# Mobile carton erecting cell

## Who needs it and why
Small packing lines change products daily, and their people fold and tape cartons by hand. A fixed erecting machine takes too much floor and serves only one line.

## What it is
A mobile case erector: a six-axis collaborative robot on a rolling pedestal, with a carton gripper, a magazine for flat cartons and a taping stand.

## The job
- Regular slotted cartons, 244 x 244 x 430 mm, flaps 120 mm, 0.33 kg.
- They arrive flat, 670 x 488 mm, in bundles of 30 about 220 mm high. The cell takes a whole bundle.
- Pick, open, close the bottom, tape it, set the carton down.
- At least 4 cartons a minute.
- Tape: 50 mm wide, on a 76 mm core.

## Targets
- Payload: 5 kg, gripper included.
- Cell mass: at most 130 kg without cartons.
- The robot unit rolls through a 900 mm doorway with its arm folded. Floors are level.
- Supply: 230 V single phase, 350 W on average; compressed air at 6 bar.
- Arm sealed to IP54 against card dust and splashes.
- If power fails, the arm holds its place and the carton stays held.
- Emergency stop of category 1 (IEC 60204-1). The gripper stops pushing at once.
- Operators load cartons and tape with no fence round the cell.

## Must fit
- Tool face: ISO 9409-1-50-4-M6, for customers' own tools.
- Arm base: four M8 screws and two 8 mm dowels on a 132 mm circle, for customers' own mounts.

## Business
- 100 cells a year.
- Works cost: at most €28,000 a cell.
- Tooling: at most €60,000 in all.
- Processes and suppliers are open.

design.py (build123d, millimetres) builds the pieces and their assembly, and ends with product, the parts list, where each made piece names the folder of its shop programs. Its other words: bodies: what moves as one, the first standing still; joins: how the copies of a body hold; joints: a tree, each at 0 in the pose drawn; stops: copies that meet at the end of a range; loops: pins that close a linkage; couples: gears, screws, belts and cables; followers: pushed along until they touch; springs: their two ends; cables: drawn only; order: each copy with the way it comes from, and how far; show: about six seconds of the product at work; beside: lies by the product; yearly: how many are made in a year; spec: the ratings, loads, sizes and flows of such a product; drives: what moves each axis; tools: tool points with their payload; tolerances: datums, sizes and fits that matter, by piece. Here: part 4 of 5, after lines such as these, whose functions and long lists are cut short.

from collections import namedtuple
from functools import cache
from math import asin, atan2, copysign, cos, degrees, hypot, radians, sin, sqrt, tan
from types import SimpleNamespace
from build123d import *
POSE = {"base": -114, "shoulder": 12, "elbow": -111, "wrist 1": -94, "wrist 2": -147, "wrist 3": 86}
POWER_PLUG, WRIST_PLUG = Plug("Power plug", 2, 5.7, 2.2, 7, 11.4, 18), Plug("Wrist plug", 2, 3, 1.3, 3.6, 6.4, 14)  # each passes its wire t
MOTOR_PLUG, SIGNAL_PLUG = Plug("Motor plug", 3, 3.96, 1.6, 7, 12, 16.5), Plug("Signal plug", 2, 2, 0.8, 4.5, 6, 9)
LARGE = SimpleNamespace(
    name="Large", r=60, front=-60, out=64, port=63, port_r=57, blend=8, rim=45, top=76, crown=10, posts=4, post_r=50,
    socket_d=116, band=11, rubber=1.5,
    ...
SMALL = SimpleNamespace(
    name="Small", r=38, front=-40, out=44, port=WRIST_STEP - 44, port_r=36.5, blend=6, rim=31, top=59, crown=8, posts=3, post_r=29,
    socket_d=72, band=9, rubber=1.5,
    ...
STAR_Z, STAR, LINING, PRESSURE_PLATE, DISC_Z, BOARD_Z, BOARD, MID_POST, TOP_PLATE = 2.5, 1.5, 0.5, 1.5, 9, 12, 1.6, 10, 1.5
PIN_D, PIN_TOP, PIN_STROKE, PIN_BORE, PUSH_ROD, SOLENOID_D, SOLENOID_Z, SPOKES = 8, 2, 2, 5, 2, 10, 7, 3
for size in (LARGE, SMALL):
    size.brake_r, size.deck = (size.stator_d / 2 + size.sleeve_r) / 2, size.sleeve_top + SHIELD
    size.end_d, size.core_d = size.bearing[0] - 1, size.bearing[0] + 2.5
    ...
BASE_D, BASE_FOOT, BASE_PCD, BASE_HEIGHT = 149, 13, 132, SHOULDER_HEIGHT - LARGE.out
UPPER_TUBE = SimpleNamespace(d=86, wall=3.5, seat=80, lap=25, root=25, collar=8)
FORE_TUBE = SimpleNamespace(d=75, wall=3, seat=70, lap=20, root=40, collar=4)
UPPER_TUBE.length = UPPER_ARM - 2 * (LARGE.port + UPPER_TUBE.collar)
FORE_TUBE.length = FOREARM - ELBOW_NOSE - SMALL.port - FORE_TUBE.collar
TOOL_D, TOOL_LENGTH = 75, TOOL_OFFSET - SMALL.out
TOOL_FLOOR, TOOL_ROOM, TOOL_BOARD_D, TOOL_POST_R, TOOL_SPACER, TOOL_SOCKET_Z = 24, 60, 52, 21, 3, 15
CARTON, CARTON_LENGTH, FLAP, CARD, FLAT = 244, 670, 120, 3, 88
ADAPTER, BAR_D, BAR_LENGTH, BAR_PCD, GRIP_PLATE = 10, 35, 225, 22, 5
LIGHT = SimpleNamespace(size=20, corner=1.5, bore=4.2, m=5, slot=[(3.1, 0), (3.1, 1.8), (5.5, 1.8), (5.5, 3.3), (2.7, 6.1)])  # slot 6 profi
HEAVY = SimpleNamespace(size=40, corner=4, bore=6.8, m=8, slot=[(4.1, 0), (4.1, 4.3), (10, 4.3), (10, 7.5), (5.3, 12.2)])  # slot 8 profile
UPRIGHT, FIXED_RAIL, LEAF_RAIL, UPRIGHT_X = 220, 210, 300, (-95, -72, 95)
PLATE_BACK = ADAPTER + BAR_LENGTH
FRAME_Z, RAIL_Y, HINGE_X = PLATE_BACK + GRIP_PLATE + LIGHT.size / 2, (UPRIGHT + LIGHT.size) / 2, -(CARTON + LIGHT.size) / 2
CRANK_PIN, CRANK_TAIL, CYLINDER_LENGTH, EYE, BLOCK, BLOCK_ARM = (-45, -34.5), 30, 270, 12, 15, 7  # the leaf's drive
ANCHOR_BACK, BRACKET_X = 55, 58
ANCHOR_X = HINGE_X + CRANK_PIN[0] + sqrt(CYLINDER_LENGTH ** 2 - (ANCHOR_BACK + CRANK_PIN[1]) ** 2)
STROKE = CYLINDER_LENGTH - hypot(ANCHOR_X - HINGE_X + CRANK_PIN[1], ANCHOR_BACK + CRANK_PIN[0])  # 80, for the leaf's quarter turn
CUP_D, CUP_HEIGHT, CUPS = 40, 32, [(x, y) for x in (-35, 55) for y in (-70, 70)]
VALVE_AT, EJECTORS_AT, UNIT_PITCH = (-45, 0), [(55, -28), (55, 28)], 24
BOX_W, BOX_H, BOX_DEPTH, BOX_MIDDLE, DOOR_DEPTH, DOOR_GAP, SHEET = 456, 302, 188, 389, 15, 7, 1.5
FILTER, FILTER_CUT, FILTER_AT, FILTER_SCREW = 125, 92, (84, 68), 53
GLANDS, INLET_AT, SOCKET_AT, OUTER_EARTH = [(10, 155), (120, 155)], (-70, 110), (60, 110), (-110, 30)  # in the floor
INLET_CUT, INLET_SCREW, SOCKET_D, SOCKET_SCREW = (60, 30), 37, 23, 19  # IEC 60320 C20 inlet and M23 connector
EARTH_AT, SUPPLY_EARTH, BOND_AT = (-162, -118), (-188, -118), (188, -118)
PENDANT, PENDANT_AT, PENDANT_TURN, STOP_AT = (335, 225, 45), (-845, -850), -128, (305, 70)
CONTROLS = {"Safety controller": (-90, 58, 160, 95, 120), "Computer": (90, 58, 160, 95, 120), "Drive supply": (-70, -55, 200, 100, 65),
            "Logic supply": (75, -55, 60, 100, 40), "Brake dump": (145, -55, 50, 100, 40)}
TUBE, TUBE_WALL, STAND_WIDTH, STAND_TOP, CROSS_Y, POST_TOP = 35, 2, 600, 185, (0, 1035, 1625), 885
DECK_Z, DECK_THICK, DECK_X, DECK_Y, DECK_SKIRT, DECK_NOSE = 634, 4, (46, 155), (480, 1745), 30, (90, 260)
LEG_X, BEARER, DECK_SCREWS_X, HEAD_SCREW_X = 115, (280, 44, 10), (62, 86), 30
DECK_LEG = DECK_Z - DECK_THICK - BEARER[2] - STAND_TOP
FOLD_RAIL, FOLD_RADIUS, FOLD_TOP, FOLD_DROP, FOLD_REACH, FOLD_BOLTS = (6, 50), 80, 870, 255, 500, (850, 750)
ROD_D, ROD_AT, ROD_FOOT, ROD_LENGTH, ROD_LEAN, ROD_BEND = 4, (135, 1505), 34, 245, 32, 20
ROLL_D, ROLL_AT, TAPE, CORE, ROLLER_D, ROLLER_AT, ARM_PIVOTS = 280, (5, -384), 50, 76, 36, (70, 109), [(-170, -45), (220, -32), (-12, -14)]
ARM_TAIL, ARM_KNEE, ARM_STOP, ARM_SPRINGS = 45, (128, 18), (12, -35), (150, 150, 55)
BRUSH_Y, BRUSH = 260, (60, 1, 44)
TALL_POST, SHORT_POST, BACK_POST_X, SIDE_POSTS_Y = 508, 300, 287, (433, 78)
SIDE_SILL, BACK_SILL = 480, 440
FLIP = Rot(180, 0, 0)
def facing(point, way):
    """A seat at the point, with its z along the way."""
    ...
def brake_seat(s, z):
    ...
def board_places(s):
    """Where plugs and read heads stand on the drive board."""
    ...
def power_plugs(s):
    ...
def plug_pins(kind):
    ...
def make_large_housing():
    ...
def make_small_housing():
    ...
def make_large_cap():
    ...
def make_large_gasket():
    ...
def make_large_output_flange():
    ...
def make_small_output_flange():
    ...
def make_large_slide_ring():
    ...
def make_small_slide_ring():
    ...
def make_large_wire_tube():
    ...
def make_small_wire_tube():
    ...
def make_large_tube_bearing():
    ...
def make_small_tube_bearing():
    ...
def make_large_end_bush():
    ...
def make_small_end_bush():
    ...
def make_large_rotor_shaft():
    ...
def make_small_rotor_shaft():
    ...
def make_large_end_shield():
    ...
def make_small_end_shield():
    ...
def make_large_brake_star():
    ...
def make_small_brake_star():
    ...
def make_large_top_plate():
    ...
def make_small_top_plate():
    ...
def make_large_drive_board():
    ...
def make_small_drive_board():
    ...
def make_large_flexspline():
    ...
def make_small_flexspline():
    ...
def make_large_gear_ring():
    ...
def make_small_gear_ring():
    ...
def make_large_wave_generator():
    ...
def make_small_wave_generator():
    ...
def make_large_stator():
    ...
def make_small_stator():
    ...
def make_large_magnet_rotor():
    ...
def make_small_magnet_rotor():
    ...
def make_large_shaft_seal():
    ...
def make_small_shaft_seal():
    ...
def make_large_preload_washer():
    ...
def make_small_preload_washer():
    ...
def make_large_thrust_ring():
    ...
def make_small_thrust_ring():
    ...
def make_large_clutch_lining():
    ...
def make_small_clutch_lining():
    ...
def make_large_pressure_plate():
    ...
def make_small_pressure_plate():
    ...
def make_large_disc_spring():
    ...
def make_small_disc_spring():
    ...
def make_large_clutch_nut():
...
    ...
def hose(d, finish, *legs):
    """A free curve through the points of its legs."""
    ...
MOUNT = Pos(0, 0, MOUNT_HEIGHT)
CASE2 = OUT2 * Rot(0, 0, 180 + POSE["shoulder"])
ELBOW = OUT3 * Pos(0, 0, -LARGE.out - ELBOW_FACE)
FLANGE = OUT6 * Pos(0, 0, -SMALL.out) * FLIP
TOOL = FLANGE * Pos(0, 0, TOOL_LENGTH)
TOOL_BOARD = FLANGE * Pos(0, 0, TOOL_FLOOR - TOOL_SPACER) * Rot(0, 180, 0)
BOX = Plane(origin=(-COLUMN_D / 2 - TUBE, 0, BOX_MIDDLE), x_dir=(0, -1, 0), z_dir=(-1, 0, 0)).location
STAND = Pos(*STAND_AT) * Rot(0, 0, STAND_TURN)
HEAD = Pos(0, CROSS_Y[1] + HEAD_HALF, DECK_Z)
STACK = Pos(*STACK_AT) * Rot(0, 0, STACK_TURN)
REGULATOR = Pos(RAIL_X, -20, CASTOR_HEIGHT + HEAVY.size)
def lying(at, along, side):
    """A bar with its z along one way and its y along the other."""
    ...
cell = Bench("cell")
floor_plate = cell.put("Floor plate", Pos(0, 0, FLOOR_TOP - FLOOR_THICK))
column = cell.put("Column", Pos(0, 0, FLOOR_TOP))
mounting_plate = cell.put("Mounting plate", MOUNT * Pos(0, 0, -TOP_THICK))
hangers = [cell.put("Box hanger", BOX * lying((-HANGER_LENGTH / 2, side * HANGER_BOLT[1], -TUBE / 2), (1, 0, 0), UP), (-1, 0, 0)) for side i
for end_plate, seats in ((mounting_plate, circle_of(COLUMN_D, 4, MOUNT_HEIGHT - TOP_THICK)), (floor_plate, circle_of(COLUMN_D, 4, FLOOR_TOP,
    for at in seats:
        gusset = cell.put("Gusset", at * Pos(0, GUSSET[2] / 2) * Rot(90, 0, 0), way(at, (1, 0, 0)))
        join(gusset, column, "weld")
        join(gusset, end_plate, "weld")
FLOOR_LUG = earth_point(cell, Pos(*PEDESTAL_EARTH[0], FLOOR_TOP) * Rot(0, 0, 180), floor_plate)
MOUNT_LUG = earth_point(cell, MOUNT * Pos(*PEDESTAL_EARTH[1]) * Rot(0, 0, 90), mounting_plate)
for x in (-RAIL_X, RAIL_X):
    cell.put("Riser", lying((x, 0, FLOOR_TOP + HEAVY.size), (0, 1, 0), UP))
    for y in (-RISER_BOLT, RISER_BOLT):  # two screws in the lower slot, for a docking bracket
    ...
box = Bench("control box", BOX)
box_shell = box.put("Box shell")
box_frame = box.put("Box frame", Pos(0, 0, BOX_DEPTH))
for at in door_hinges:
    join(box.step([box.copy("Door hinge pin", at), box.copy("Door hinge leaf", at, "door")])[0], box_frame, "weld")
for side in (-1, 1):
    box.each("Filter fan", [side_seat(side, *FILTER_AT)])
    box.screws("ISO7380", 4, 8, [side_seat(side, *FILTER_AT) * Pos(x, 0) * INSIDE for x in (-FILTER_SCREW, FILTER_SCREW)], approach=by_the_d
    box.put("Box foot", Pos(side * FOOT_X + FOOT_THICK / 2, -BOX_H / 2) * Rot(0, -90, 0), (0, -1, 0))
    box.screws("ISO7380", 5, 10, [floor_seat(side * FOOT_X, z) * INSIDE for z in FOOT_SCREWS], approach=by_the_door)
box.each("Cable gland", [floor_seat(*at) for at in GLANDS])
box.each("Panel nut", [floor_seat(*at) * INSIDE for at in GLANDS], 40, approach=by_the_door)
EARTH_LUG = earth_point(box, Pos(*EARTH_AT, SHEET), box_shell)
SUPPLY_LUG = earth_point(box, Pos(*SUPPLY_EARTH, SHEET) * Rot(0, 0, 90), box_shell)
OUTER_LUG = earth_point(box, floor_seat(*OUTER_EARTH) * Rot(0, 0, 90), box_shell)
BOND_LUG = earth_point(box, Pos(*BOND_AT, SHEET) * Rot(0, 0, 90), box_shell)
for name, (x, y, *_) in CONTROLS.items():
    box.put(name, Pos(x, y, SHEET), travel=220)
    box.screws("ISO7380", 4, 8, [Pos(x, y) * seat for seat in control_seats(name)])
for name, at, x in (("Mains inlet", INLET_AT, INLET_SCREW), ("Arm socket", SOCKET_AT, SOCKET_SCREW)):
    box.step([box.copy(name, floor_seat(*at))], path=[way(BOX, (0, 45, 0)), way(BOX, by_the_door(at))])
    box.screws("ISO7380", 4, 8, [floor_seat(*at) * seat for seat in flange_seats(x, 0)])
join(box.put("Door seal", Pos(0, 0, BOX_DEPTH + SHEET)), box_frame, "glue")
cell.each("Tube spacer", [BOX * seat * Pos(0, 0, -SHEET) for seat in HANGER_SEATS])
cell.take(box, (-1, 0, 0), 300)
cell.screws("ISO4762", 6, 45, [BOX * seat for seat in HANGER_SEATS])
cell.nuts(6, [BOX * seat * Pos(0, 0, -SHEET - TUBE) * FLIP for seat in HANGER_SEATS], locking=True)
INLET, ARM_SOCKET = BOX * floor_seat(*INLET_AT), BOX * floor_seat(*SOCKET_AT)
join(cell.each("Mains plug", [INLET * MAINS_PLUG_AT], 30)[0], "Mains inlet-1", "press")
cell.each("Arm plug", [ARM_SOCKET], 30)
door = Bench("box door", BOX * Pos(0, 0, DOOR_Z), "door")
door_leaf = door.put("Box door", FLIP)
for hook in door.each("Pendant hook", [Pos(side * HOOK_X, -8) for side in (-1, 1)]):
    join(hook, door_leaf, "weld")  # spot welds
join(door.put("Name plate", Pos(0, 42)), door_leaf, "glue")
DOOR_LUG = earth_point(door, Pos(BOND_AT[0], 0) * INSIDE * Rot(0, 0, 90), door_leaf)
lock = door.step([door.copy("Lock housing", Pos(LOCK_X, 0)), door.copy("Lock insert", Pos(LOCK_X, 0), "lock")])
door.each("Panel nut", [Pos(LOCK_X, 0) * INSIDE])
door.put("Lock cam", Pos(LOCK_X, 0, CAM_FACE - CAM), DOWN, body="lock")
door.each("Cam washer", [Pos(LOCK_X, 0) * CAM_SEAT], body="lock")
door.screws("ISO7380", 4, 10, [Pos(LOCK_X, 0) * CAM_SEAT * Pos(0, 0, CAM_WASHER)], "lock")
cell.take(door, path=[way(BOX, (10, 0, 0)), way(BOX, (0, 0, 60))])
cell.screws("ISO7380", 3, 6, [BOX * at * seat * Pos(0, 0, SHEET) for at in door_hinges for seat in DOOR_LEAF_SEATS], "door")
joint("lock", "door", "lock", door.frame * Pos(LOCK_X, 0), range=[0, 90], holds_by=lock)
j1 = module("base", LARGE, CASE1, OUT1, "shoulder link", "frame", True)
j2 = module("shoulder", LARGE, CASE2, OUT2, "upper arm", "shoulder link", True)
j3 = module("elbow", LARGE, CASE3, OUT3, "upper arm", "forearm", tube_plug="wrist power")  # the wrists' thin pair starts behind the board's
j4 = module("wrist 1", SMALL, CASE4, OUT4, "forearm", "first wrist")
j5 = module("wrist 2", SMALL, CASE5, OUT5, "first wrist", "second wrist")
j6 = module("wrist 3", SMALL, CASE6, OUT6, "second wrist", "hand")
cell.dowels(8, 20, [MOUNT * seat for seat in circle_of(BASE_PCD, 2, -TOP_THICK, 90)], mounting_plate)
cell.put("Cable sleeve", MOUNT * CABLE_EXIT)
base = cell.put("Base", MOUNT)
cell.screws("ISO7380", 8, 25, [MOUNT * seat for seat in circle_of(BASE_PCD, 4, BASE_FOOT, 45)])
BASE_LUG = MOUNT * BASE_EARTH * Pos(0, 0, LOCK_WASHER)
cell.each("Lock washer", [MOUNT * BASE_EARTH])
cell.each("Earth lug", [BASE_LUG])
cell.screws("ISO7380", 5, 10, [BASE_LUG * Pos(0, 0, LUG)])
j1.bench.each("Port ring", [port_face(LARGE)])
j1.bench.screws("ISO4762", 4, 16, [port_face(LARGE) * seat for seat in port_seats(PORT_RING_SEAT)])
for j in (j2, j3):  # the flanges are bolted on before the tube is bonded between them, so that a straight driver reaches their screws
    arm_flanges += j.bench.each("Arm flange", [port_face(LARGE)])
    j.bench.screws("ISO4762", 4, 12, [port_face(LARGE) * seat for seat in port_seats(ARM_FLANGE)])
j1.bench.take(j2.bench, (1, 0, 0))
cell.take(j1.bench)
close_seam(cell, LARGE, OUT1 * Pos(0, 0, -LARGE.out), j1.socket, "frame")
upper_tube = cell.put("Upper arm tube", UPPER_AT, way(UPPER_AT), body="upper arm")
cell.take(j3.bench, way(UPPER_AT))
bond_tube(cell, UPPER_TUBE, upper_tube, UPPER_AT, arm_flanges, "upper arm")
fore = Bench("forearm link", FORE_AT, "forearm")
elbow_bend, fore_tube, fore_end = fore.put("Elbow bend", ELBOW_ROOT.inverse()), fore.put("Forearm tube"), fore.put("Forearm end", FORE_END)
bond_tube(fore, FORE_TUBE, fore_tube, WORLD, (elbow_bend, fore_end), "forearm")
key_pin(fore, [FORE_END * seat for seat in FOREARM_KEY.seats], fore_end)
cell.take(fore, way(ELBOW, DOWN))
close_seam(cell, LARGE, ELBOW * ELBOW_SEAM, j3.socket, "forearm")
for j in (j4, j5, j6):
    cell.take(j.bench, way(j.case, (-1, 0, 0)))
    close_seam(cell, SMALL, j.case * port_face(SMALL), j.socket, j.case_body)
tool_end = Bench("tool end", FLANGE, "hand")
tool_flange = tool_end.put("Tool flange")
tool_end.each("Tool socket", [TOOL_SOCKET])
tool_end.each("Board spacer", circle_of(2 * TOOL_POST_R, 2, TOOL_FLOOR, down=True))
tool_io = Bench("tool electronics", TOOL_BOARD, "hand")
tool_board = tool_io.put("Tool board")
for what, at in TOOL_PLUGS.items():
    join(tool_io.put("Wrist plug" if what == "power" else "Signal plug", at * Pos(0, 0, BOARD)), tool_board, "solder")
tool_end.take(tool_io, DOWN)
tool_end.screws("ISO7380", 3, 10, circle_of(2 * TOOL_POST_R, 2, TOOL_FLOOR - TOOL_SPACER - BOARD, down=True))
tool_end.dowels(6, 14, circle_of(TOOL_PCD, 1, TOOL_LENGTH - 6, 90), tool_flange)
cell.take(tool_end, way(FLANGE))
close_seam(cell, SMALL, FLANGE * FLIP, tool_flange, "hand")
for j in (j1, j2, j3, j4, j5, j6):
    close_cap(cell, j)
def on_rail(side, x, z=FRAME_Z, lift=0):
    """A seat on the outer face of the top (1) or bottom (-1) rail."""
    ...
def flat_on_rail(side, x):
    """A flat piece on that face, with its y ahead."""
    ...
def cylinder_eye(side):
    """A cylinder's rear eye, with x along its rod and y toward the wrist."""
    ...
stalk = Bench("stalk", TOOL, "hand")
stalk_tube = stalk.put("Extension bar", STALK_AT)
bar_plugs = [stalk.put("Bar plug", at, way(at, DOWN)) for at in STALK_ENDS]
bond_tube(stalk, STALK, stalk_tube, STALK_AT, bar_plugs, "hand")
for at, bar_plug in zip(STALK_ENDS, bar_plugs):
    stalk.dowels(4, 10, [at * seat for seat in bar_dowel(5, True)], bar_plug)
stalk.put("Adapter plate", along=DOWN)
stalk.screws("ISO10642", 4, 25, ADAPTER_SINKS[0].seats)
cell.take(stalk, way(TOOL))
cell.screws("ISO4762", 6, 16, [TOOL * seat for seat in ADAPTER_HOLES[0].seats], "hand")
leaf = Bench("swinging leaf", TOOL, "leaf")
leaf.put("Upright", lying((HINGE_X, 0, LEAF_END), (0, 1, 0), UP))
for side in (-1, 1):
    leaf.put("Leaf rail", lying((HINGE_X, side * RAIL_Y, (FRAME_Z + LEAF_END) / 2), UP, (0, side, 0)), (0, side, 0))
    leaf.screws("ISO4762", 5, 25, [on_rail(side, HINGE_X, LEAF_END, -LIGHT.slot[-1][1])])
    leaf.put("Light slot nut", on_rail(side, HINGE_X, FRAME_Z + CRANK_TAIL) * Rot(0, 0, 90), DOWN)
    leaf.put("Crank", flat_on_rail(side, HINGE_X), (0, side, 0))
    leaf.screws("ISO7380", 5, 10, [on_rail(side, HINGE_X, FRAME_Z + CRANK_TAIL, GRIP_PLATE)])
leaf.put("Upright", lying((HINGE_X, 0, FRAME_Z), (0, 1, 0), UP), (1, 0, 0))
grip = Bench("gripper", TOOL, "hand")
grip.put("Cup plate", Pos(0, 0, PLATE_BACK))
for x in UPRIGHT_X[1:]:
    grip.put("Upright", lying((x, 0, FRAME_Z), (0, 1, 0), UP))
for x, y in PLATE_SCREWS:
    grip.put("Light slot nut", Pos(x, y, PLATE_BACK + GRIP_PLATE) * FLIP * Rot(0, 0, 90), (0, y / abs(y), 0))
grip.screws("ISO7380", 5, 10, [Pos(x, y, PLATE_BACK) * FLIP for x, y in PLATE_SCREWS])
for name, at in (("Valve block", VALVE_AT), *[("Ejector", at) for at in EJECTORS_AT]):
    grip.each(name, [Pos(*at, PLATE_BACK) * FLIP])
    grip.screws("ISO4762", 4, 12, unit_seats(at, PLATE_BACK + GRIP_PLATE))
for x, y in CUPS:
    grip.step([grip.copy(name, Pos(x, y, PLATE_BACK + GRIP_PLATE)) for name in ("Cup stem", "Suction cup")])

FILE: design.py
for side in (-1, 1):
    grip.put("Fixed rail", lying((0, side * RAIL_Y, FRAME_Z), (1, 0, 0), (0, side, 0)), (0, side, 0))
    grip.step([grip.copy("Light slot nut", on_rail(side, BRACKET_X) * seat) for seat in unit_seats((0, 0), 0)], (1, 0, 0))
    grip.screws("ISO4762", 5, 25, [on_rail(side, UPRIGHT_X[2], lift=-LIGHT.slot[-1][1])])
    grip.put("Cylinder bracket", flat_on_rail(side, BRACKET_X), (0, side, 0))
    grip.screws("ISO7380", 5, 10, [on_rail(side, BRACKET_X) * seat for seat in unit_seats((0, 0), GRIP_PLATE)])
guarded = Bench("guarded upright", TOOL, "hand")
guarded.put("Upright", lying((UPRIGHT_X[0], 0, FRAME_Z), (0, 1, 0), UP))
for y in STRIP_SCREWS:
    guarded.put("Light slot nut", STRIP_AT * Pos(y, 0, 0), (0, copysign(1, y), 0))
guarded.put("Finger strip", STRIP_AT, (-1, 0, 0))
guarded.screws("ISO7380", 5, 10, [STRIP_AT * Pos(y, 0, GRIP_PLATE) for y in STRIP_SCREWS])
grip.take(guarded)
for side in (-1, 1):
    hinge_block, = grip.each("Hinge block", [on_rail(side, HINGE_X)])
    grip.screws("ISO4762", 5, 45, [on_rail(side, x, lift=BLOCK) for x in UPRIGHT_X[:2]])
    join(grip.put("Hinge bush", on_rail(side, HINGE_X, lift=BLOCK - BLOCK_ARM), (0, -side, 0), 30), hinge_block, "press")
    grip.put("Hinge pin", on_rail(side, HINGE_X, lift=GRIP_PLATE), (0, -side, 0), 30, "leaf")
grip.take(leaf, (-1, 0, 0))
joint("leaf", "hand", "leaf", TOOL * Pos(HINGE_X, 0, FRAME_Z), (0, -1, 0), range=[0, 90])
for side, level in ((-1, "lower"), (1, "upper")):
    barrel, rod, eye = f"{level} cylinder", f"{level} rod", cylinder_eye(side)
    grip.screws("ISO4762", 5, 45, [on_rail(side, HINGE_X, lift=GRIP_PLATE + SLEEVE_LENGTH)], "leaf")
    parts = grip.step([grip.copy("Cylinder barrel", eye, barrel), grip.copy("Cylinder rod", eye, rod)], DOWN)
    for x, z, body in ((ANCHOR_X, FRAME_Z - ANCHOR_BACK, "hand"), (HINGE_X + CRANK_PIN[0], FRAME_Z + CRANK_PIN[1], "leaf")):
        grip.each("Shoulder screw", [on_rail(side, x, z) * FLIP], 24, body)
        grip.nuts(5, [on_rail(side, x, z, GRIP_PLATE)], body)
    joint(barrel, "hand", barrel, TOOL * eye)
    joint(rod, barrel, rod, TOOL * eye, (-1, 0, 0), "slide", range=[0, STROKE])
    LOOPS.append({"between": [rod, "leaf"], "at": point(TOOL * eye, CYLINDER_LENGTH, 0, 0), "axis": way(TOOL * eye)})
    STOPS.extend({"joint": "leaf", "at": at, "between": parts[::-1]} for at in (0, 90))
DRIVES.append({"joint": "leaf", "by": parts, "rated": 3.5, "peak": 4.7, "speed": 180})  # both pistons at 5.5 bar pull and push with this at their shortest lever; one cylinder is named
cell.take(grip, way(TOOL))
cell.screws("ISO4762", 4, 16, [TOOL * seat for seat in bar_seats(PLATE_BACK + GRIP_PLATE)], "hand")

for name, frame, tube, body in (("Upper arm strap", CASE2 * Pos(278, 0), "Upper arm tube-1", "upper arm"), ("Wide strap", CASE2 * Pos(234, 0), "Upper arm tube-1", "upper arm"),
                                ("Wide strap", CASE2 * Pos(188, 0), "Upper arm tube-1", "upper arm"), ("Forearm strap", ELBOW * Pos(232, 0) * Rot(235, 0, 0), "Forearm tube-1", "forearm")):
    join(cell.put(name, frame * Plane.YZ.location, body=body, in_place="wound"), tube, "tie")  # wrapped round and closed by its hooks and loops
CUP_FACE = PLATE_BACK + GRIP_PLATE + CUP_HEIGHT
CARTON_AT = TOOL * Pos(0, 0, CUP_FACE + CARTON / 2) * Rot(-90, 0, 0)
WALLS = {side: "hand" if side == "near" else f"{side} wall" for side in PANELS}
cell.step([*[cell.copy("Carton" if side in ("near", "far") else "Carton side", CARTON_AT * turn, WALLS[side]) for side, turn in PANELS.items()],
           *[cell.copy("Carton flap", CARTON_AT * crease, f"{side} flap") for side, crease in CREASES.items()]], way(TOOL), 300)
CORNERS = {side: CARTON_AT * turn * Pos(CARTON / 2 - CARD, CARTON / 2 - CARD) for side, turn in PANELS.items()}
for side, on, corner, axis in (("back", "near", "near", DOWN), ("front", "near", "front", DOWN), ("far", "back", "back", UP)):
    joint(WALLS[side], WALLS[on], WALLS[side], CORNERS[corner], axis, range=[0, FLAT], after={"leaf": 90}, holds_by="load")
LOOPS.append({"between": ["far wall", "front wall"], "at": point(CORNERS["far"], 0, 0, 0), "axis": way(CORNERS["far"])})
for side, crease in CREASES.items():
    joint(f"{side} flap", WALLS[side], f"{side} flap", CARTON_AT * crease, (0, 1, 0), range=[0, 90], holds_by="load")

# ---- Taping stand
made("Deck bearer", STEEL, STAND_BLUE)
made("Near deck", SHEET_ALLOY, "aluminium")
made("Far deck", SHEET_ALLOY, "aluminium")
made("Folding rail", "stainless steel 304", "stainless steel")
made("Guide rod", "stainless spring steel 301", "stainless steel")
TAPE_HEAD, TAPE_ARMS = "bottom taping head for 50 mm carton tape", {"front arm": 46, "rear arm": 52, "knife": 21}
for name, material, finish, grams in (("Tape head frame", "steel", "#303236 paint", 4800), ("Knife arm", "steel", "black paint", 230), ("Roller arm", "steel", "zinc steel", 330),
                                      ("Tape roller", "PA6", "#38383a plastic", 70), ("Arm spring", "spring steel", "steel", 23), ("Knife spring", "spring steel", "steel", 8), ("Roll hub", "PA6", "black plastic", 150),
                                      ("Knife guard", "steel", "black paint", 18), ("Guard spring", "spring steel", "steel", 0.4)):
    bought(name, TAPE_HEAD, material, finish, grams)
bought("Wiping brush", TAPE_HEAD, "PA6", "black plastic", 5, flexible=True)
bought("Tape roll", "machine roll of carton tape, 50 mm on a 76 mm core", "PP", "#a8904f plastic", 2500, prop=True)
bought("Bar clamp", "one-hand bar clamp 150 mm", "PA6-GF30", "#23252e plastic", 400)

stand = Bench("stand", STAND)
LEVEL, SIDE_X = STAND_TOP - TUBE / 2, (STAND_WIDTH - TUBE) / 2
middle = stand.put("Middle tube", lying((TUBE - STAND_WIDTH / 2, CROSS_Y[1], LEVEL), (1, 0, 0), DOWN))
longs = [stand.put("Long tube", lying((side * SIDE_X, TUBE / 2, LEVEL), (0, 1, 0), DOWN), (side, 0, 0)) for side in (-1, 1)]
ends = [stand.put("End tube", lying((-STAND_WIDTH / 2, y, LEVEL), (1, 0, 0), DOWN)) for y in CROSS_Y[::2]]
open_ends = []
for cross in (middle, *ends):
    for long in longs:
        join(cross, long, "weld")  # MAG, in a jig, as all the stand's seams
for cross, y in zip(ends, CROSS_Y[::2]):
    for side in (-1, 1):
        foot = stand.put("Stand foot", Pos(side * SIDE_X, y, 3), DOWN)
        join(foot, cross, "weld")
        open_ends += [(foot, Pos(side * SIDE_X, y, 3) * FLIP), (cross, Pos(side * STAND_WIDTH / 2, y, LEVEL) * Rot(0, side * 90, 0))]
post = stand.put("Rail post", Pos(0, 0, STAND_TOP))
join(post, ends[0], "weld")
for cross, y, legs_x in ((middle, CROSS_Y[1], (-LEG_X, LEG_X)), (ends[1], CROSS_Y[2], (0,))):
    legs = stand.each("Deck leg", [Pos(x, y, STAND_TOP) for x in legs_x])
    bearer = stand.put("Deck bearer", Pos(0, y, STAND_TOP + DECK_LEG))
    for leg in legs:
        join(leg, cross, "weld")
        join(leg, bearer, "weld")
for tube, seat in (*open_ends, (post, Pos(0, 0, POST_TOP))):
    join(stand.each("Tube plug", [seat])[0], tube, "press")  # it holds by soft ribs

BRUSH_ROOT = HEAD * Pos(0, BRUSH_Y)
head_parts = [stand.copy("Tape head frame", HEAD), stand.copy("Wiping brush", BRUSH_ROOT, "brush")]
joint("brush", "frame", "brush", STAND * BRUSH_ROOT, (-1, 0, 0), range=[0, 90], flexes=head_parts[-1])
for (arm, swing), frame, length in zip(TAPE_ARMS.items(), [HEAD * at for at in ARM_FRAMES], ARM_SPRINGS):
    lever, spring = ("Knife arm", "Knife spring") if arm == "knife" else ("Roller arm", "Arm spring")
    head_parts += [stand.copy(lever, frame, arm), stand.copy(spring, frame * Pos(0, 0, -ARM_TAIL) * Rot(-90, 0, 0))]
    joint(arm, "frame", arm, STAND * frame, (-1, 0, 0), range=[0, swing], holds_by="load")
    STOPS.append({"joint": arm, "at": 0, "between": [head_parts[-2], head_parts[0]]})
    SPRINGS.append({"copy": head_parts[-1], "from": [arm, point(STAND * frame, 0, 0, -ARM_TAIL)], "to": ["frame", point(STAND * frame, 0, length, -ARM_TAIL)]})
    if arm != "knife":
        axle = frame * Pos(0, *ROLLER_AT) * Rot(0, 90, 0)
        head_parts.append(stand.copy("Tape roller", axle, f"{arm} roller"))
        joint(f"{arm} roller", arm, f"{arm} roller", STAND * axle)
GUARD = HEAD * ARM_FRAMES[2] * GUARD_AT
head_parts += [stand.copy("Knife guard", GUARD, "knife guard"), stand.copy("Guard spring", GUARD, "knife")]
joint("knife guard", "knife", "knife guard", STAND * GUARD, (-1, 0, 0), range=[0, 90])
FOLLOWERS.append({"joint": "knife guard", "between": [head_parts[-2], head_parts[0]], "toward": -1})
STOPS.append({"joint": "knife guard", "at": 0, "between": [head_parts[-2], "Knife arm-1"]})
SPRINGS.append({"copy": head_parts[-1], "from": ["knife", point(STAND * GUARD, *GUARD_LEGS[0][1])], "to": ["knife guard", point(STAND * GUARD, *GUARD_LEGS[1][1])]})
SPINDLE = HEAD * Pos(0, *ROLL_AT) * Rot(0, 90, 0)
head_parts.append(stand.copy("Roll hub", SPINDLE, "tape roll"))
stand.step(head_parts, travel=480)
join(stand.put("Tape roll", SPINDLE, (1, 0, 0), 80, "tape roll"), head_parts[-1], "press")  # sprung ribs of the hub grip the core
joint("tape roll", "frame", "tape roll", STAND * SPINDLE)
stand.screws("ISO10642", 4, 12, [HEAD * seat for seat in HEAD_SEATS])
DECK = Pos(0, DECK_Y[0], DECK_Z)
for side, name in ((-1, "Near deck"), (1, "Far deck")):
    stand.put(name, DECK)
    stand.screws("ISO10642", 4, 12, [DECK * seat for seat in deck_seats(side)])
guide = Bench("guide rod", STAND * Pos(*ROD_AT, DECK_Z))
guide.put("Guide rod", Pos(0, 0, -12))
guide.nuts(4, [Pos(0, 0, 3.2) * FLIP])
stand.take(guide)
stand.nuts(4, [Pos(*ROD_AT, DECK_Z - DECK_THICK) * FLIP], locking=True)
FOLD_AT = Pos(0, (TUBE + FOLD_RAIL[0]) / 2, FOLD_TOP)
stand.each("Tube spacer", [facing((0, TUBE / 2, z), (0, 1, 0)) for z in FOLD_BOLTS])
stand.put("Folding rail", FOLD_AT, travel=300)
stand.screws("ISO10642", 6, 50, [FOLD_AT * seat for seat in FOLD_HOLES[0].seats])
stand.nuts(6, [facing((0, -TUBE / 2, z), (0, -1, 0)) for z in FOLD_BOLTS], locking=True)

# ---- Magazine
magazine = Bench("magazine", STACK)
SILL_X, SILL_Y, SILL_Z, SILL_SEAT = CARTON_LENGTH + HEAVY.size / 2, 2 * CARTON + HEAVY.size / 2, HEAVY.size / 2, HEAVY.slot[-1][1]
magazine.put("Side sill", lying((SILL_X, SIDE_SILL_MIDDLE, SILL_Z), (0, 1, 0), DOWN))
magazine.put("Back sill", lying((CARTON_LENGTH - BACK_SILL / 2, SILL_Y, SILL_Z), (1, 0, 0), DOWN))
magazine.screws("ISO4762", 8, 45, [facing((CARTON_LENGTH + HEAVY.size - SILL_SEAT, SILL_Y, SILL_Z), (1, 0, 0))])
for name, x, y in (("Tall magazine post", BACK_POST_X, SILL_Y), ("Tall magazine post", SILL_X, SIDE_POSTS_Y[0]), ("Short magazine post", SILL_X, SIDE_POSTS_Y[1])):
    magazine.put(name, Pos(x, y, HEAVY.size + BARS[name].length / 2))
    magazine.screws("ISO4762", 8, 45, [Pos(x, y, SILL_SEAT) * FLIP])
join(magazine.put("Bar clamp", Pos(SILL_X, SIDE_POSTS_Y[0], 270) * Rot(0, 0, 90) * Rot(170, 0, 0), (1, 0, 0)), "Tall magazine post-2", "clamp")
magazine.put("Blank stack", along=(0, -1, 0), travel=520)
cell.take(magazine, (0, -1, 0), 300)
cell.take(stand, (1, 0, 0), 300)
spare_clamp = cell.put("Bar clamp", STACK * Pos(770, 90, 13) * Rot(0, 0, -88), (0, -1, 0), 300)
OPERATOR = Pos(*PENDANT_AT) * Rot(0, 0, PENDANT_TURN)
pendant = cell.step([cell.copy("Teach pendant", OPERATOR), cell.copy("Stop button", OPERATOR * Pos(*STOP_AT, PENDANT[2]))])

# ---- Electrics and air
# Mains 100-240 V, 13 A: cord, inlet with its switch and fuse under the box, drive supply, and on to the logic supply. The earth goes from the
#   inlet straight to a stud of its own; further studs bond the supplies, the door, which opens only with a key, the pedestal and the arm's base.
# 48 V, 21 A, 62 A for 5 s: drive supply, 63 A contactors of the safety controller, arm socket, arm cable, through the base, then the red and
#   black pair from board to board: 2.5 mm2 and 30 A plugs (62 A for 5 s) to the elbow. All six motors' peaks add to 59 A; the drives hold
#   the bus to 21 A after 5 s. The brake dump lies on the arm's side of the contactors.
# 48 V, 8 A: a time-lag fuse on the elbow's board feeds the wrists and the tool board, by 0.75 mm2 and 12 A plugs. It bears their 6 A, and
#   their peak of 11.4 A for 5 s; it opens at 21 A within seconds, and at 62 A within 0.1 s.
# 12 V, 6 A: logic supply to computer, safety controller, teach pendant and both fans; the left fan blows in, the right one out.
#   Two outputs of the safety controller feed the dump valve and the vacuum valve on the pedestal, by the valve lead.
# Each drive board makes its own 12 V and 3.3 V. Its three half bridges feed the motor lead (1.5 mm2 for 16 A peak, wrists 3.7 A), its brake
#   switch feeds the solenoid lead, and both encoder heads are soldered to it. The solenoid lies on the 48 V behind a 1 A time-lag fuse: the
#   switch stays on for 30 ms to pull it in, and then pulses it to a mean of 12 V, which holds it.
# 24 V, 0.6 A: tool board, tool socket, tool lead to the leaf valve's two coils, and on to the vacuum switches and the cylinders' end switches;
#   each pair of switches lies in series on one of the two tool inputs.
# The pendant's stop button opens both channels of the safety controller, for a category 1 stop. At once the dump valve vents the leaf's air,
#   and the drives brake into the brake dump; after 0.5 s the contactors drop the 48 V. Each board lets its brake pin go when its rotor stands.
#   If its bus falls silent or its supply sinks under 36 V, it first brakes its motor, whose voltage keeps it alive, and lets the pin go at half
#   speed; only a dead board drops the pin at full speed. Without power the leaf valve vents both sides, and the vacuum valve keeps the carton held.
WIRES = ((-1, "red plastic"), (0, "black plastic"), (1, "white plastic"))
PHASES = ((-1, "#d9731a plastic"), (0, "black plastic"), (1, "#8a8d90 plastic"))
EARTH = "#7fae2b plastic"


def plug_top(s, kind):
    return s.deck + BOARD_Z + BOARD + kind.height


def terminal(s, power, bus, lane):
    if lane > 0:
        return point(board_places(s)[bus], 0, 0, plug_top(s, SIGNAL_PLUG))
    kind = power_plugs(s)[power]
    return point(board_places(s)[power], *plug_pins(kind)[lane + 1], plug_top(s, kind))


def through_tube(j, lane):
    """From the board, over the top plate and down the wire tube to the output flange."""
    s, y = j.s, lane * (j.s.wire + 0.2)
    plug_at, crest = terminal(s, j.tube_plug, "tube bus", lane), plug_top(s, s.power) + 3.2 * s.wire
    return [(j.case_body, j.case, plug_at, (*plug_at[:2], crest), (0, y, crest)), (j.output_body, j.output, (0, y, 4 - s.out))]


def through_port(j, lane):
    """From the board, down beside the motor and out of the side port."""
    s, y = j.s, {-1: -3, 0: -1.8, 1: 1.8}[lane] * j.s.wire
    plug_at, crest = terminal(s, "port power", "port bus", lane), plug_top(s, s.power) + 3.2 * s.wire
    return [(j.case_body, j.case, plug_at, (*plug_at[:2], crest), (s.rise_x, y, crest), (s.rise_x, y, 0), (s.port - 1, lane * (s.wire + 0.2) if s is SMALL else y, 0))]


def backward(legs):
    return [(body, frame, *reversed(some)) for body, frame, *some in reversed(legs)]


for lane, colour in WIRES:
    y = lane * (LARGE.wire + 0.2)
    cable(LARGE.wire, colour, *through_tube(j1, lane), ("frame", MOUNT, (0, y, CABLE_EXIT.position.Z), (-LARGE.spigot_bore / 2, 0.85 * y, CABLE_EXIT.position.Z)))
    cable(LARGE.wire, colour, *through_port(j1, lane), *backward(through_tube(j2, lane)))
    cable(LARGE.wire, colour, *through_port(j2, lane), *backward(through_port(j3, lane)))
    cable(SMALL.wire, colour, *through_tube(j3, lane), ("forearm", ELBOW, (0, y, 0)), *backward(through_port(j4, lane)))
    for inner, outer in ((j4, j5), (j5, j6)):
        cable(SMALL.wire, colour, *through_tube(inner, lane), *backward(through_port(outer, lane)))
    cable(SMALL.wire, colour, *through_tube(j6, lane), ("hand", TOOL_BOARD, point(TOOL_PLUGS["bus"], 0, 2, BOARD + SIGNAL_PLUG.height) if lane > 0 else
                                                        point(TOOL_PLUGS["power"], *plug_pins(WRIST_PLUG)[lane + 1], BOARD + WRIST_PLUG.height)))
cable(2.5, "black plastic", ("hand", FLANGE, (0, 20.3, TOOL_SOCKET_Z - 2), (0, TOOL_D / 2 - 7, TOOL_SOCKET_Z - 2)))
for j in (j1, j2, j3, j4, j5, j6):
    s, motor = j.s, board_places(j.s)["motor"].position
    crest = plug_top(s, s.motor) + 3.2 * s.motor_wire
    for lane, colour in PHASES:
        y, pole = lane * (s.motor_wire + 0.05), (motor.X, motor.Y + lane * s.motor.pitch)
        cable(s.motor_wire, colour, (j.case_body, j.case, (s.stator_d / 2 - 2, y, s.lead_z), (s.rise_x + 1, y, s.lead_z), (s.rise_x + 1, y, crest), (*pole, crest), (*pole, plug_top(s, s.motor))))
    for x, colour in ((-1, "red plastic"), (-3, "black plastic")):
        cable(1, colour, (j.case_body, j.case * brake_seat(s, plug_top(s, SIGNAL_PLUG) - 3), (x, -sqrt(SOLENOID_D ** 2 / 4 - x * x), 0), (x, -10, 0)))


def coil_of(frame, radius, turns, pitch, start=0, shrink=0):
    return ("frame", frame, *[((radius - shrink * k / 6) * cos(radians(start + 60 * k)), (radius - shrink * k / 6) * sin(radians(start + 60 * k)), pitch * k / 6) for k in range(round(6 * turns) + 1)])


def clamp_at(name, k):
    """The k-th terminal block of a unit in the box."""
    x, y, width, height, depth = CONTROLS[name]
    return x + 14 * (k - (int(width / 16) - 1) / 2), y + 12 - height / 2, SHEET + depth + 10


def box_wire(d, finish, start, level, *rest):
    cable(d, finish, ("frame", BOX, start, (*start[:2], level), *rest))


for d, colour, a, b, level in ((6, "red plastic", ("Drive supply", 8), ("Safety controller", 8), 160), (4, "red plastic", ("Safety controller", 6), ("Brake dump", 1), 168),
                               (5, "black plastic", ("Drive supply", 10), ("Logic supply", 0), 95), (4, "yellow plastic", ("Logic supply", 1), ("Computer", 3), 155),
                               (4, "yellow plastic", ("Logic supply", 2), ("Safety controller", 9), 150), (4, "#2c56a8 plastic", ("Computer", 0), ("Safety controller", 7), 175)):
    box_wire(d, colour, clamp_at(*a), level, (*clamp_at(*b)[:2], level), clamp_at(*b))
cable(3, EARTH, ("frame", BOND_LUG, (18, 0, 2.7), (32, 0, 2.7)), ("frame", BOX, (BOND_AT[0], -86, 120), (BOND_AT[0], -10, 130), (BOND_AT[0], -80, 170)), ("door", DOOR_LUG, (50, 0, 2.7), (18, 0, 2.7)))
for side, start in ((-1, clamp_at("Safety controller", 0)), (1, clamp_at("Computer", 9))):
    box_wire(3, "black plastic", start, 150, (side * 205, FILTER_AT[0], 150), (side * 205, FILTER_AT[0], FILTER_AT[1] + (FILTER_CUT - 1) / 2))
cable(3, EARTH, ("frame", INLET, (0.3 - INLET_CUT[0] / 2, 0, -24)), ("frame", BOX, (EARTH_AT[0] + 30, EARTH_AT[1], INLET_AT[1])), ("frame", EARTH_LUG, (30, 0, 2.7), (18, 0, 2.7)))
box_wire(3, EARTH, clamp_at("Drive supply", 0), 95, (SUPPLY_EARTH[0], SUPPLY_EARTH[1] + 32, 95), *[point(BOX.inverse() * SUPPLY_LUG, x, 0, 2.7) for x in (32, 18)])
cable(4, EARTH, ("frame", OUTER_LUG, (18, 0, 2.7), (36, 0, 2.7)), ("frame", FLOOR_LUG, (42, 0, 2.7), (18, 0, 2.7)))
cable(4, EARTH, ("frame", MOUNT_LUG, (18, 0, 2.7), (36, 0, 2.7)), ("frame", BASE_LUG, (32, 0, 2.7), (18, 0, 2.7)))
MAINS_TERMINAL, ARM_TERMINAL, VALVE_TERMINAL = clamp_at("Drive supply", 6), clamp_at("Safety controller", 5), clamp_at("Safety controller", 4)  # blocks 5 and 6 are the contactors' output
cable(6, "black rubber", ("frame", BOX, MAINS_TERMINAL, (*MAINS_TERMINAL[:2], INLET_AT[1])), ("frame", INLET, (MAINS_TERMINAL[0] - INLET_AT[0], 0, -30)))
cable(8, "black rubber", ("frame", INLET * MAINS_PLUG_AT, (0, 0, 68), (0, 0, 185)), ("frame", WORLD, (-150, 250, 5), (40, 560, 5), (30, 790, 5), (-700, 700, 5)))
cable(6, "black rubber", ("frame", BOX, ARM_TERMINAL, (*ARM_TERMINAL[:2], 158), (20, -45, 145)), ("frame", ARM_SOCKET, (0, 0, -65), (0, 0, -22)))
cable(5, "black rubber", ("frame", BOX, VALVE_TERMINAL, (*VALVE_TERMINAL[:2], GLANDS[0][1]), *[(GLANDS[0][0], y, GLANDS[0][1]) for y in (-110, -250)]),
      ("frame", WORLD, (-100, 90, 135), (120, 100, 150)), ("frame", REGULATOR, (-20, 90, REGULATOR_PORT + 34), *[(AIR_VALVES_X[1], y, REGULATOR_PORT + 34) for y in (70, 14)]))
cable(3, "black rubber", ("frame", REGULATOR, (AIR_VALVES_X[1] - 8, 0, REGULATOR_PORT + 34), (AIR_VALVES_X[0] + 8, 0, REGULATOR_PORT + 34)))
hose(ARM_CABLE, "black rubber", ("frame", ARM_SOCKET, (0, 0, 60), (0, 0, 72)),
     ("frame", WORLD, (-175, -75, 122), (-110, -110, 125), (-30, -120, 170), (70, -60, 300), (70, 60, 440), (-20, 130, 545)),
     coil_of(Pos(-195, 70, 546), 92, 5, 9.5, 60, 5), ("frame", WORLD, (-225, 105, 600), (-205, 45, 604), (-168, 12, 635), (-150, 0, 684)), ("frame", MOUNT * CABLE_EXIT, (0, 0, 40), (0, 0, 21), (0, 0, (LARGE.spigot_bore - BASE_D) / 2)))

PENDANT_TERMINAL = clamp_at("Safety controller", 2)
hose(8, "black rubber", ("frame", BOX, PENDANT_TERMINAL, (*PENDANT_TERMINAL[:2], 145), (-90, 15, 188), (20, -5, 192), (100, -45, 172), *[(GLANDS[1][0], y, GLANDS[1][1]) for y in (-100, -145, -185, -200)]),
     ("frame", WORLD, (-215, -175, 90), (-185, -255, 10), (-240, -325, 5), (-318, -394, 5), (-469, -514, 5), (-616, -570, 5), (-702, -665, 5)), ("frame", OPERATOR, (-50, 0, 15), (-24, 0, 15)))

# The hose bundle: the leaf's line from the dump valve and the ejectors' line from the vacuum valve, along both links, to the valve block
UPPER_HOSE, FORE_HOSE = (UPPER_TUBE.d + HOSE_D) / 2 + 1, (FORE_TUBE.d + HOSE_D) / 2 + 1
hose(HOSE_D, "black rubber", ("frame", REGULATOR, *[(sum(AIR_VALVES_X) / 2, y, REGULATOR_PORT) for y in (-24, -50)]),
     ("frame", WORLD, (300, -160, 290), (209, -200, 432), (78, -200, 486), (-59, -200, 545), (-150, -190, 600), (-185, -150, 690)),
     ("upper arm", CASE2, (56, 84, 10), (150, UPPER_HOSE + 1, 0), (175, UPPER_HOSE, 0), (234, UPPER_HOSE, 0), (290, UPPER_HOSE, 0), (335, 42, 38), (345, -5, 76), (328, -70, 72), (275, -135, 40), (236, -166, -20), (245, -162, -85), (280, -160, -135)),
     ("forearm", ELBOW * Rot(235, 0, 0), (222, FORE_HOSE, 0), (250, FORE_HOSE, 0)), ("forearm", ELBOW, (340, 0, -85), (440, 10, -75), (500, -10, 20)),
     ("hand", TOOL, (70, 25, -20), (32, 5, 60), (15, 32, 120), (-35, 15, 160), (VALVE_AT[0], 0, PLATE_BACK - VALVE[2])))
hose(10, "black rubber", ("frame", REGULATOR, (0, 24, REGULATOR_PORT), (0, 50, REGULATOR_PORT)), ("frame", WORLD, (230, 150, 260), (40, 215, 480), (-90, 200, 610)),
     coil_of(Pos(-262, 20, 584) * Rot(0, 0, 25) * Rot(0, -28, 0), 122, 3, 7, 30, 7), ("frame", WORLD, (-230, 220, 620), (-150, 300, 480), (-60, 330, 200), (40, 480, 20), (90, 700, 6), (20, 812, 6), (-200, 780, 6), (-700, 714, 6)))
hose(5, "black rubber", ("hand", FLANGE * TOOL_SOCKET, (0, 0, 8), (0, 0, 14)), ("hand", TOOL, (-14, 64, 0), (-26, 28, 56), (-28, -9, 105), (VALVE_AT[0], -22, 170), (VALVE_AT[0], -22, PLATE_BACK - VALVE[2] - 16)))

for side, (x, y), level in zip((-1, 1), EJECTORS_AT, ("lower", "upper")):
    port_z, valve_x, valve_y = PLATE_BACK - 12, VALVE_AT[0] + VALVE[0] / 2, side * VALVE[1] / 2
    cable(6, "black plastic", ("hand", TOOL, (valve_x, y, port_z), (x - EJECTOR[0] / 2, y, port_z)))
    cable(3, "black plastic", ("hand", TOOL, (valve_x - 4, y - side * 2, PLATE_BACK - 32), (x + 4, y - side * 2, PLATE_BACK - 32)))
    for (cup_x, cup_y), offset in zip([at for at in CUPS if at[1] * side > 0], (-18, -6)):
        cable(6, "black plastic", ("hand", TOOL, (x + offset, y, PLATE_BACK - EJECTOR[2]), (x + offset, y, PLATE_BACK - 48), (cup_x, cup_y, PLATE_BACK - 48), (cup_x, cup_y, PLATE_BACK - 9)))
    for d, along, across, offset in ((4, 127, CYLINDER_CAP, -10), (2.5, 75, CYLINDER_TUBE, -5), (4, 22, CYLINDER_CAP, 0)):  # air, the end switches' lead, air
        cable(d, "black plastic", ("hand", TOOL, (VALVE_AT[0] + offset, valve_y, port_z - 8), (VALVE_AT[0] + offset, valve_y + side * 16, port_z - 8), (VALVE_AT[0] + offset, side * 85, 165)),
              (f"{level} cylinder", TOOL * cylinder_eye(side), (along, 38, 0), (along, across / 2, 0)))


def walls(angle):
    """How far the carton leans from square toward flat."""
    return {WALLS[side]: angle for side in ("back", "front", "far")}


def rollers(angle):
    """How far the rear roller's arm is pressed down; the front one goes with it."""
    return {"rear arm": angle, "front arm": angle * TAPE_ARMS["front arm"] / TAPE_ARMS["rear arm"]}


# The taught cycle: the six axes from the pose as drawn, seconds, and what else moves on the way. Moves under half a second are blended
# into each other. It takes 11 s, and asks 103 N m of the shoulder at most (61 N m rms) and 11 N m of a wrist.
CYCLE = [
    ((-53.7, -66.6, 93.2, 111.6, 57, 79.7), 1, {"leaf": 90}),
    ((-52.6, -64.7, 55.6, 75.8, 57, 78.6), 0.5, walls(FLAT)),
    ((-49.4, -89.9, 52.7, 47.8, 57, 75.4), 0.65, {}),  # the cups take the blank's upper wall
    ((-52.6, -64.7, 55.6, 75.8, 57, 78.6), 0.65, walls(45)),  # lifted level, its lower walls sag away under their weight
    ((-53.2, -61.6, 67.7, 91.1, 57, 79.2), 0.3, {"leaf": 45}),
    ((-53.7, -66.6, 93.2, 111.6, 57, 79.7), 0.3, {**walls(0), "leaf": 0}),  # the leaf squares it
    ((0, 0, 0, 0, 0, 0), 1, {}),
    ((-26.3, -38.9, 47.4, 3.5, 102.8, 4), 0.9, {}),  # over the folding rail
    ((-28.4, -43.5, 45.6, -2.8, 104.9, 34), 0.25, {}),  # tilted, until the back flap touches the rail
    ((-31.1, -50, 52.3, -2.7, 107.6, 34), 0.15, {"back flap": 24, "front flap": 13}),
    ((-31.5, -51.6, 51.1, -5.5, 108, 34), 0.1, {"back flap": 28, "front flap": 29}),  # down the rail, which tucks in both short flaps
    ((-31.8, -53.6, 48.1, -10.6, 108.3, 34), 0.15, {"back flap": 38, "front flap": 50}),
    ((-33.8, -59.4, 56.5, -7.9, 110.3, 19), 0.15, {"back flap": 61, "front flap": 68}),
    ((-34.3, -61.4, 58.8, -7.6, 110.8, 11), 0.15, {"back flap": 75, "front flap": 76}),
    ((-34.7, -62.9, 60.4, -7.5, 111.2, 4), 0.2, {"back flap": 82, "front flap": 82}),
    ((-31, -52.8, 43.1, -14.8, 107.5, 4), 0.25, {"back flap": 83, "front flap": 84}),  # upright, along the blade
    ((-26.3, -44.4, 28.8, -20.6, 102.8, 4), 0.1, {"back flap": 88, "front flap": 90}),
    ((-21.1, -37.4, 17.7, -24.7, 97.6, 4), 0.1, {"back flap": 90, "front flap": 90}),
    ((-17.6, -33.7, 12, -26.7, 94.1, 4), 0.1, {"near flap": 29, "far flap": 29}),  # the decks' noses plough the long flaps shut
    ((-13.7, -30.2, 6.9, -28.2, 90.2, 4), 0.1, {"near flap": 50, "far flap": 50}),
    ((-8.1, -25.9, 1.2, -29.8, 84.6, 4), 0.1, {"near flap": 64, "far flap": 64}),
    ((-0.4, -21.1, -4.7, -30.8, 76.9, 4), 0.1, {"near flap": 70, "far flap": 70}),
    ((8.5, -16.7, -9.3, -31, 68, 4), 0.1, {"near flap": 71, "far flap": 71}),  # off the blade
    ((27.3, -14.2, -16.8, -36, 49.2, 4), 0.15, {"near flap": 90, "far flap": 90}),  # down onto the decks
    ((51.2, -14.5, -16.5, -36, 25.3, 4), 0.15, {}),
    ((68.8, -21.8, -8.1, -34.9, 7.7, 4), 0.15, {}),
    ((74.1, -26.1, -2.5, -33.6, 2.4, 4), 0.1, rollers(TAPE_ARMS["rear arm"])),  # over the tape head
    ((82, -36.2, 11.9, -29.3, -5.5, 4), 0.15, {"knife": 21}),
    ((87.2, -47.8, 30.7, -22.1, -10.7, 4), 0.15, {}),
    ((90.4, -59.5, 51.5, -13, -13.9, 4), 0.15, {"brush": 90}),
    ((92.1, -70.5, 72.3, -3.2, -15.6, 4), 0.15, {}),
    ((93, -80.5, 92, 6.5, -16.5, 4), 0.2, {}),
    ((93, -82.1, 95.7, 8.6, -16.5, 2), 0.15, {"knife": 0, **rollers(48)}),  # the knife springs up 65 mm behind the carton and cuts the tape
    ((92.9, -80.6, 93.7, 8.2, -16.4, -2), 0.1, rollers(37)),  # near full reach, the wrist tips the carton's heel on past the rear roller
    ((92.9, -79.9, 93.2, 8.4, -16.4, -6), 0.1, rollers(26)),
    ((92.8, -78.6, 91.5, 8, -16.3, -11), 0.1, rollers(18.5)),
    ((92.7, -76.8, 88.7, 6.9, -16.2, -16), 0.15, rollers(13)),  # the roller has run 68 mm up the wall, past the tape's end
    ((92, -70.1, 87.9, 12.8, -15.5, -16), 0.3, {"brush": 0}),  # lifted along that wall, so that the roller runs back down the tape
    ((91.9, -69, 88.7, 14.7, -15.4, -16), 0.15, rollers(0)),
    ((161.3, 2.1, 14.7, 11.8, 35.2, 4), 1.2, {}),  # to the outfeed
]
SHOW = [{"move": {**dict(zip(POSE, axes)), **others}, "seconds": seconds, "steady": seconds < 0.5} for axes, seconds, others in CYCLE] + [{"move": {"leaf": 90}, "seconds": 0.8}]


def copies(name, shape):
    return [at * shape for at in PLACES[name]]


if __name__ == "__main__":
    assembly = Compound(children=[
        *copies("Floor plate", make_floor_plate()),  # Floor plate
        *copies("Column", make_column()),  # Column
        *copies("Mounting plate", make_mounting_plate()),  # Mounting plate
        *copies("Box hanger", make_box_hanger()),  # Box hanger
        *copies("Gusset", make_gusset()),  # Gusset
        *copies("Riser", make_riser()),  # Riser
        *copies("Castor rail", make_castor_rail()),  # Castor rail
        *copies("Cap screw M8x120", make_screw("ISO4762", 8, 120)),  # Cap screw M8x120
        *copies("Heavy slot nut", make_heavy_slot_nut()),  # Heavy slot nut
        *copies("Button screw M8x10", make_screw("ISO7380", 8, 10)),  # Button screw M8x10
        *copies("Castor stem", make_castor_stem()),  # Castor stem
        *copies("Castor fork", make_castor_fork()),  # Castor fork
        *copies("Castor pedal", make_castor_pedal()),  # Castor pedal
        *copies("Castor wheel", make_castor_wheel()),  # Castor wheel
        *copies("Castor tyre", make_castor_tyre()),  # Castor tyre
        *copies("Rail end cap", make_rail_end_cap()),  # Rail end cap
        *copies("Air regulator", make_air_regulator()),  # Air regulator
        *copies("Vacuum valve", make_vacuum_valve()),  # Vacuum valve
        *copies("Dump valve", make_dump_valve()),  # Dump valve
        *copies("Cap screw M8x16", make_screw("ISO4762", 8, 16)),  # Cap screw M8x16
        *copies("Box shell", make_box_shell()),  # Box shell
        *copies("Box frame", make_box_frame()),  # Box frame
        *copies("Door hinge pin", make_door_hinge_pin()),  # Door hinge pin
        *copies("Door hinge leaf", make_door_hinge_leaf()),  # Door hinge leaf
        *copies("Filter fan", make_filter_fan()),  # Filter fan
        *copies("Button screw M4x8", make_screw("ISO7380", 4, 8)),  # Button screw M4x8
        *copies("Box foot", make_box_foot()),  # Box foot
        *copies("Button screw M5x10", make_screw("ISO7380", 5, 10)),  # Button screw M5x10
        *copies("Cable gland", make_cable_gland()),  # Cable gland
        *copies("Panel nut", make_panel_nut()),  # Panel nut
        *copies("Mains inlet", make_mains_inlet()),  # Mains inlet
        *copies("Mains plug", make_mains_plug()),  # Mains plug
        *copies("Arm socket", make_arm_socket()),  # Arm socket
        *copies("Arm plug", make_arm_plug()),  # Arm plug
        *copies("Earth stud", make_earth_stud()),  # Earth stud
        *copies("Lock washer", make_lock_washer()),  # Lock washer
        *copies("Earth lug", make_earth_lug()),  # Earth lug
        *copies("Nut M5", make_nut(5)),  # Nut M5
        *copies("Safety controller", make_safety_controller()),  # Safety controller
        *copies("Computer", make_computer()),  # Computer
        *copies("Drive supply", make_drive_supply()),  # Drive supply
        *copies("Logic supply", make_logic_supply()),  # Logic supply
        *copies("Brake dump", make_brake_dump()),  # Brake dump
        *copies("Door seal", make_door_seal()),  # Door seal
        *copies("Tube spacer", make_tube_spacer()),  # Tube spacer
        *copies("Cap screw M6x45", make_screw("ISO4762", 6, 45)),  # Cap screw M6x45
        *copies("Locking nut M6", make_locking_nut(6)),  # Locking nut M6
        *copies("Box door", make_box_door()),  # Box door
        *copies("Pendant hook", make_pendant_hook()),  # Pendant hook
        *copies("Name plate", make_name_plate()),  # Name plate
        *copies("Lock housing", make_lock_housing()),  # Lock housing
        *copies("Lock insert", make_lock_insert()),  # Lock insert
        *copies("Lock cam", make_lock_cam()),  # Lock cam
        *copies("Cam washer", make_cam_washer()),  # Cam washer
        *copies("Button screw M4x10", make_screw("ISO7380", 4, 10)),  # Button screw M4x10
        *copies("Button screw M3x6", make_screw("ISO7380", 3, 6)),  # Button screw M3x6
        *copies("Large housing", make_large_housing()),  # Large housing
        *copies("Dowel 4x10", make_dowel(4, 10)),  # Dowel 4x10
        *copies("Dowel 5x10", make_dowel(5, 10)),  # Dowel 5x10
        *copies("Dowel 2x6", make_dowel(2, 6)),  # Dowel 2x6
        *copies("Dowel 3x8", make_dowel(3, 8)),  # Dowel 3x8
        *copies("Dowel 4x6", make_dowel(4, 6)),  # Dowel 4x6
        *copies("Large bearing outer", make_large_bearing_outer()),  # Large bearing outer
        *copies("Large bearing inner", make_large_bearing_inner()),  # Large bearing inner
        *copies("Large stator", make_large_stator()),  # Large stator
        *copies("Large rotor shaft", make_large_rotor_shaft()),  # Large rotor shaft
        *copies("Large magnet rotor", make_large_magnet_rotor()),  # Large magnet rotor
        *copies("Large preload washer", make_large_preload_washer()),  # Large preload washer
        *copies("Large end shield", make_large_end_shield()),  # Large end shield
        *copies("Cap screw M2.5x8", make_screw("ISO4762", 2.5, 8)),  # Cap screw M2.5x8
        *copies("Large shaft seal", make_large_shaft_seal()),  # Large shaft seal
        *copies("Large flexspline", make_large_flexspline()),  # Large flexspline
        *copies("Large gear ring", make_large_gear_ring()),  # Large gear ring
        *copies("Large wave generator", make_large_wave_generator()),  # Large wave generator
        *copies("Cap screw M4x30", make_screw("ISO4762", 4, 30)),  # Cap screw M4x30
        *copies("Large output flange", make_large_output_flange()),  # Large output flange
        *copies("Large wire tube", make_large_wire_tube()),  # Large wire tube
        *copies("Large tube bearing", make_large_tube_bearing()),  # Large tube bearing
        *copies("Large end bush", make_large_end_bush()),  # Large end bush
        *copies("Large felt ring", make_large_felt_ring()),  # Large felt ring
        *copies("Large slide ring", make_large_slide_ring()),  # Large slide ring
        *copies("Cap screw M4x16", make_screw("ISO4762", 4, 16)),  # Cap screw M4x16
        *copies("Brake spring", make_brake_spring()),  # Brake spring
        *copies("Brake pin", make_brake_pin()),  # Brake pin
        *copies("Large thrust ring", make_large_thrust_ring()),  # Large thrust ring
        *copies("Large brake star", make_large_brake_star()),  # Large brake star
        *copies("Large clutch lining", make_large_clutch_lining()),  # Large clutch lining
        *copies("Large pressure plate", make_large_pressure_plate()),  # Large pressure plate
        *copies("Large disc spring", make_large_disc_spring()),  # Large disc spring
        *copies("Large clutch nut", make_large_clutch_nut()),  # Large clutch nut
        *copies("Large code disc", make_large_code_disc()),  # Large code disc
        *copies("Long post", make_long_post()),  # Long post
        *copies("Large drive board", make_large_drive_board()),  # Large drive board
        *copies("Motor plug", make_motor_plug()),  # Motor plug
        *copies("Phase plug", make_phase_plug()),  # Phase plug
        *copies("Power plug", make_power_plug()),  # Power plug
        *copies("Wrist plug", make_wrist_plug()),  # Wrist plug
        *copies("Signal plug", make_signal_plug()),  # Signal plug
        *copies("Optical head", make_optical_head()),  # Optical head
        *copies("Magnetic head", make_magnetic_head()),  # Magnetic head
        *copies("Middle post", make_middle_post()),  # Middle post
        *copies("Large encoder ring", make_large_encoder_ring()),  # Large encoder ring
        *copies("Set screw M3x6", make_set_screw(3, 6)),  # Set screw M3x6
        *copies("Solenoid", make_solenoid()),  # Solenoid
        *copies("Solenoid plunger", make_solenoid_plunger()),  # Solenoid plunger
        *copies("Large top plate", make_large_top_plate()),  # Large top plate
        *copies("Small housing", make_small_housing()),  # Small housing
        *copies("Dowel 3x10", make_dowel(3, 10)),  # Dowel 3x10
        *copies("Small bearing outer", make_small_bearing_outer()),  # Small bearing outer
        *copies("Small bearing inner", make_small_bearing_inner()),  # Small bearing inner
        *copies("Small stator", make_small_stator()),  # Small stator
        *copies("Small rotor shaft", make_small_rotor_shaft()),  # Small rotor shaft
        *copies("Small magnet rotor", make_small_magnet_rotor()),  # Small magnet rotor
        *copies("Small preload washer", make_small_preload_washer()),  # Small preload washer
        *copies("Small end shield", make_small_end_shield()),  # Small end shield
        *copies("Small shaft seal", make_small_shaft_seal()),  # Small shaft seal
        *copies("Small flexspline", make_small_flexspline()),  # Small flexspline
        *copies("Small gear ring", make_small_gear_ring()),  # Small gear ring
        *copies("Small wave generator", make_small_wave_generator()),  # Small wave generator
        *copies("Cap screw M3x20", make_screw("ISO4762", 3, 20)),  # Cap screw M3x20
        *copies("Small output flange", make_small_output_flange()),  # Small output flange
        *copies("Small wire tube", make_small_wire_tube()),  # Small wire tube
        *copies("Small tube bearing", make_small_tube_bearing()),  # Small tube bearing
        *copies("Small end bush", make_small_end_bush()),  # Small end bush
        *copies("Small felt ring", make_small_felt_ring()),  # Small felt ring
        *copies("Small slide ring", make_small_slide_ring()),  # Small slide ring
        *copies("Cap screw M3x12", make_screw("ISO4762", 3, 12)),  # Cap screw M3x12
        *copies("Small thrust ring", make_small_thrust_ring()),  # Small thrust ring
        *copies("Small brake star", make_small_brake_star()),  # Small brake star
        *copies("Small clutch lining", make_small_clutch_lining()),  # Small clutch lining
        *copies("Small pressure plate", make_small_pressure_plate()),  # Small pressure plate
        *copies("Small disc spring", make_small_disc_spring()),  # Small disc spring
        *copies("Small clutch nut", make_small_clutch_nut()),  # Small clutch nut
        *copies("Small code disc", make_small_code_disc()),  # Small code disc
        *copies("Small drive board", make_small_drive_board()),  # Small drive board
        *copies("Small encoder ring", make_small_encoder_ring()),  # Small encoder ring
        *copies("Small top plate", make_small_top_plate()),  # Small top plate
        *copies("Short post", make_short_post()),  # Short post
        *copies("Dowel 8x20", make_dowel(8, 20)),  # Dowel 8x20
        *copies("Base", make_base()),  # Base
        *copies("Button screw M8x25", make_screw("ISO7380", 8, 25)),  # Button screw M8x25
        *copies("Cable sleeve", make_cable_sleeve()),  # Cable sleeve
        *copies("Port ring", make_port_ring()),  # Port ring
        *copies("Large seam band", make_large_seam_band()),  # Large seam band
        *copies("Upper arm tube", make_upper_arm_tube()),  # Upper arm tube
        *copies("Arm flange", make_arm_flange()),  # Arm flange
        *copies("Cap screw M4x12", make_screw("ISO4762", 4, 12)),  # Cap screw M4x12
        *copies("Elbow bend", make_elbow_bend()),  # Elbow bend
        *copies("Forearm tube", make_forearm_tube()),  # Forearm tube
        *copies("Forearm end", make_forearm_end()),  # Forearm end
        *copies("Countersunk screw M3x10", make_screw("ISO10642", 3, 10)),  # Countersunk screw M3x10
        *copies("Small seam band", make_small_seam_band()),  # Small seam band
        *copies("Tool flange", make_tool_flange()),  # Tool flange
        *copies("Tool socket", make_tool_socket()),  # Tool socket
        *copies("Tool board", make_tool_board()),  # Tool board
        *copies("Board spacer", make_board_spacer()),  # Board spacer
        *copies("Button screw M3x10", make_screw("ISO7380", 3, 10)),  # Button screw M3x10
        *copies("Dowel 6x14", make_dowel(6, 14)),  # Dowel 6x14
        *copies("Large gasket", make_large_gasket()),  # Large gasket
        *copies("Large cap", make_large_cap()),  # Large cap
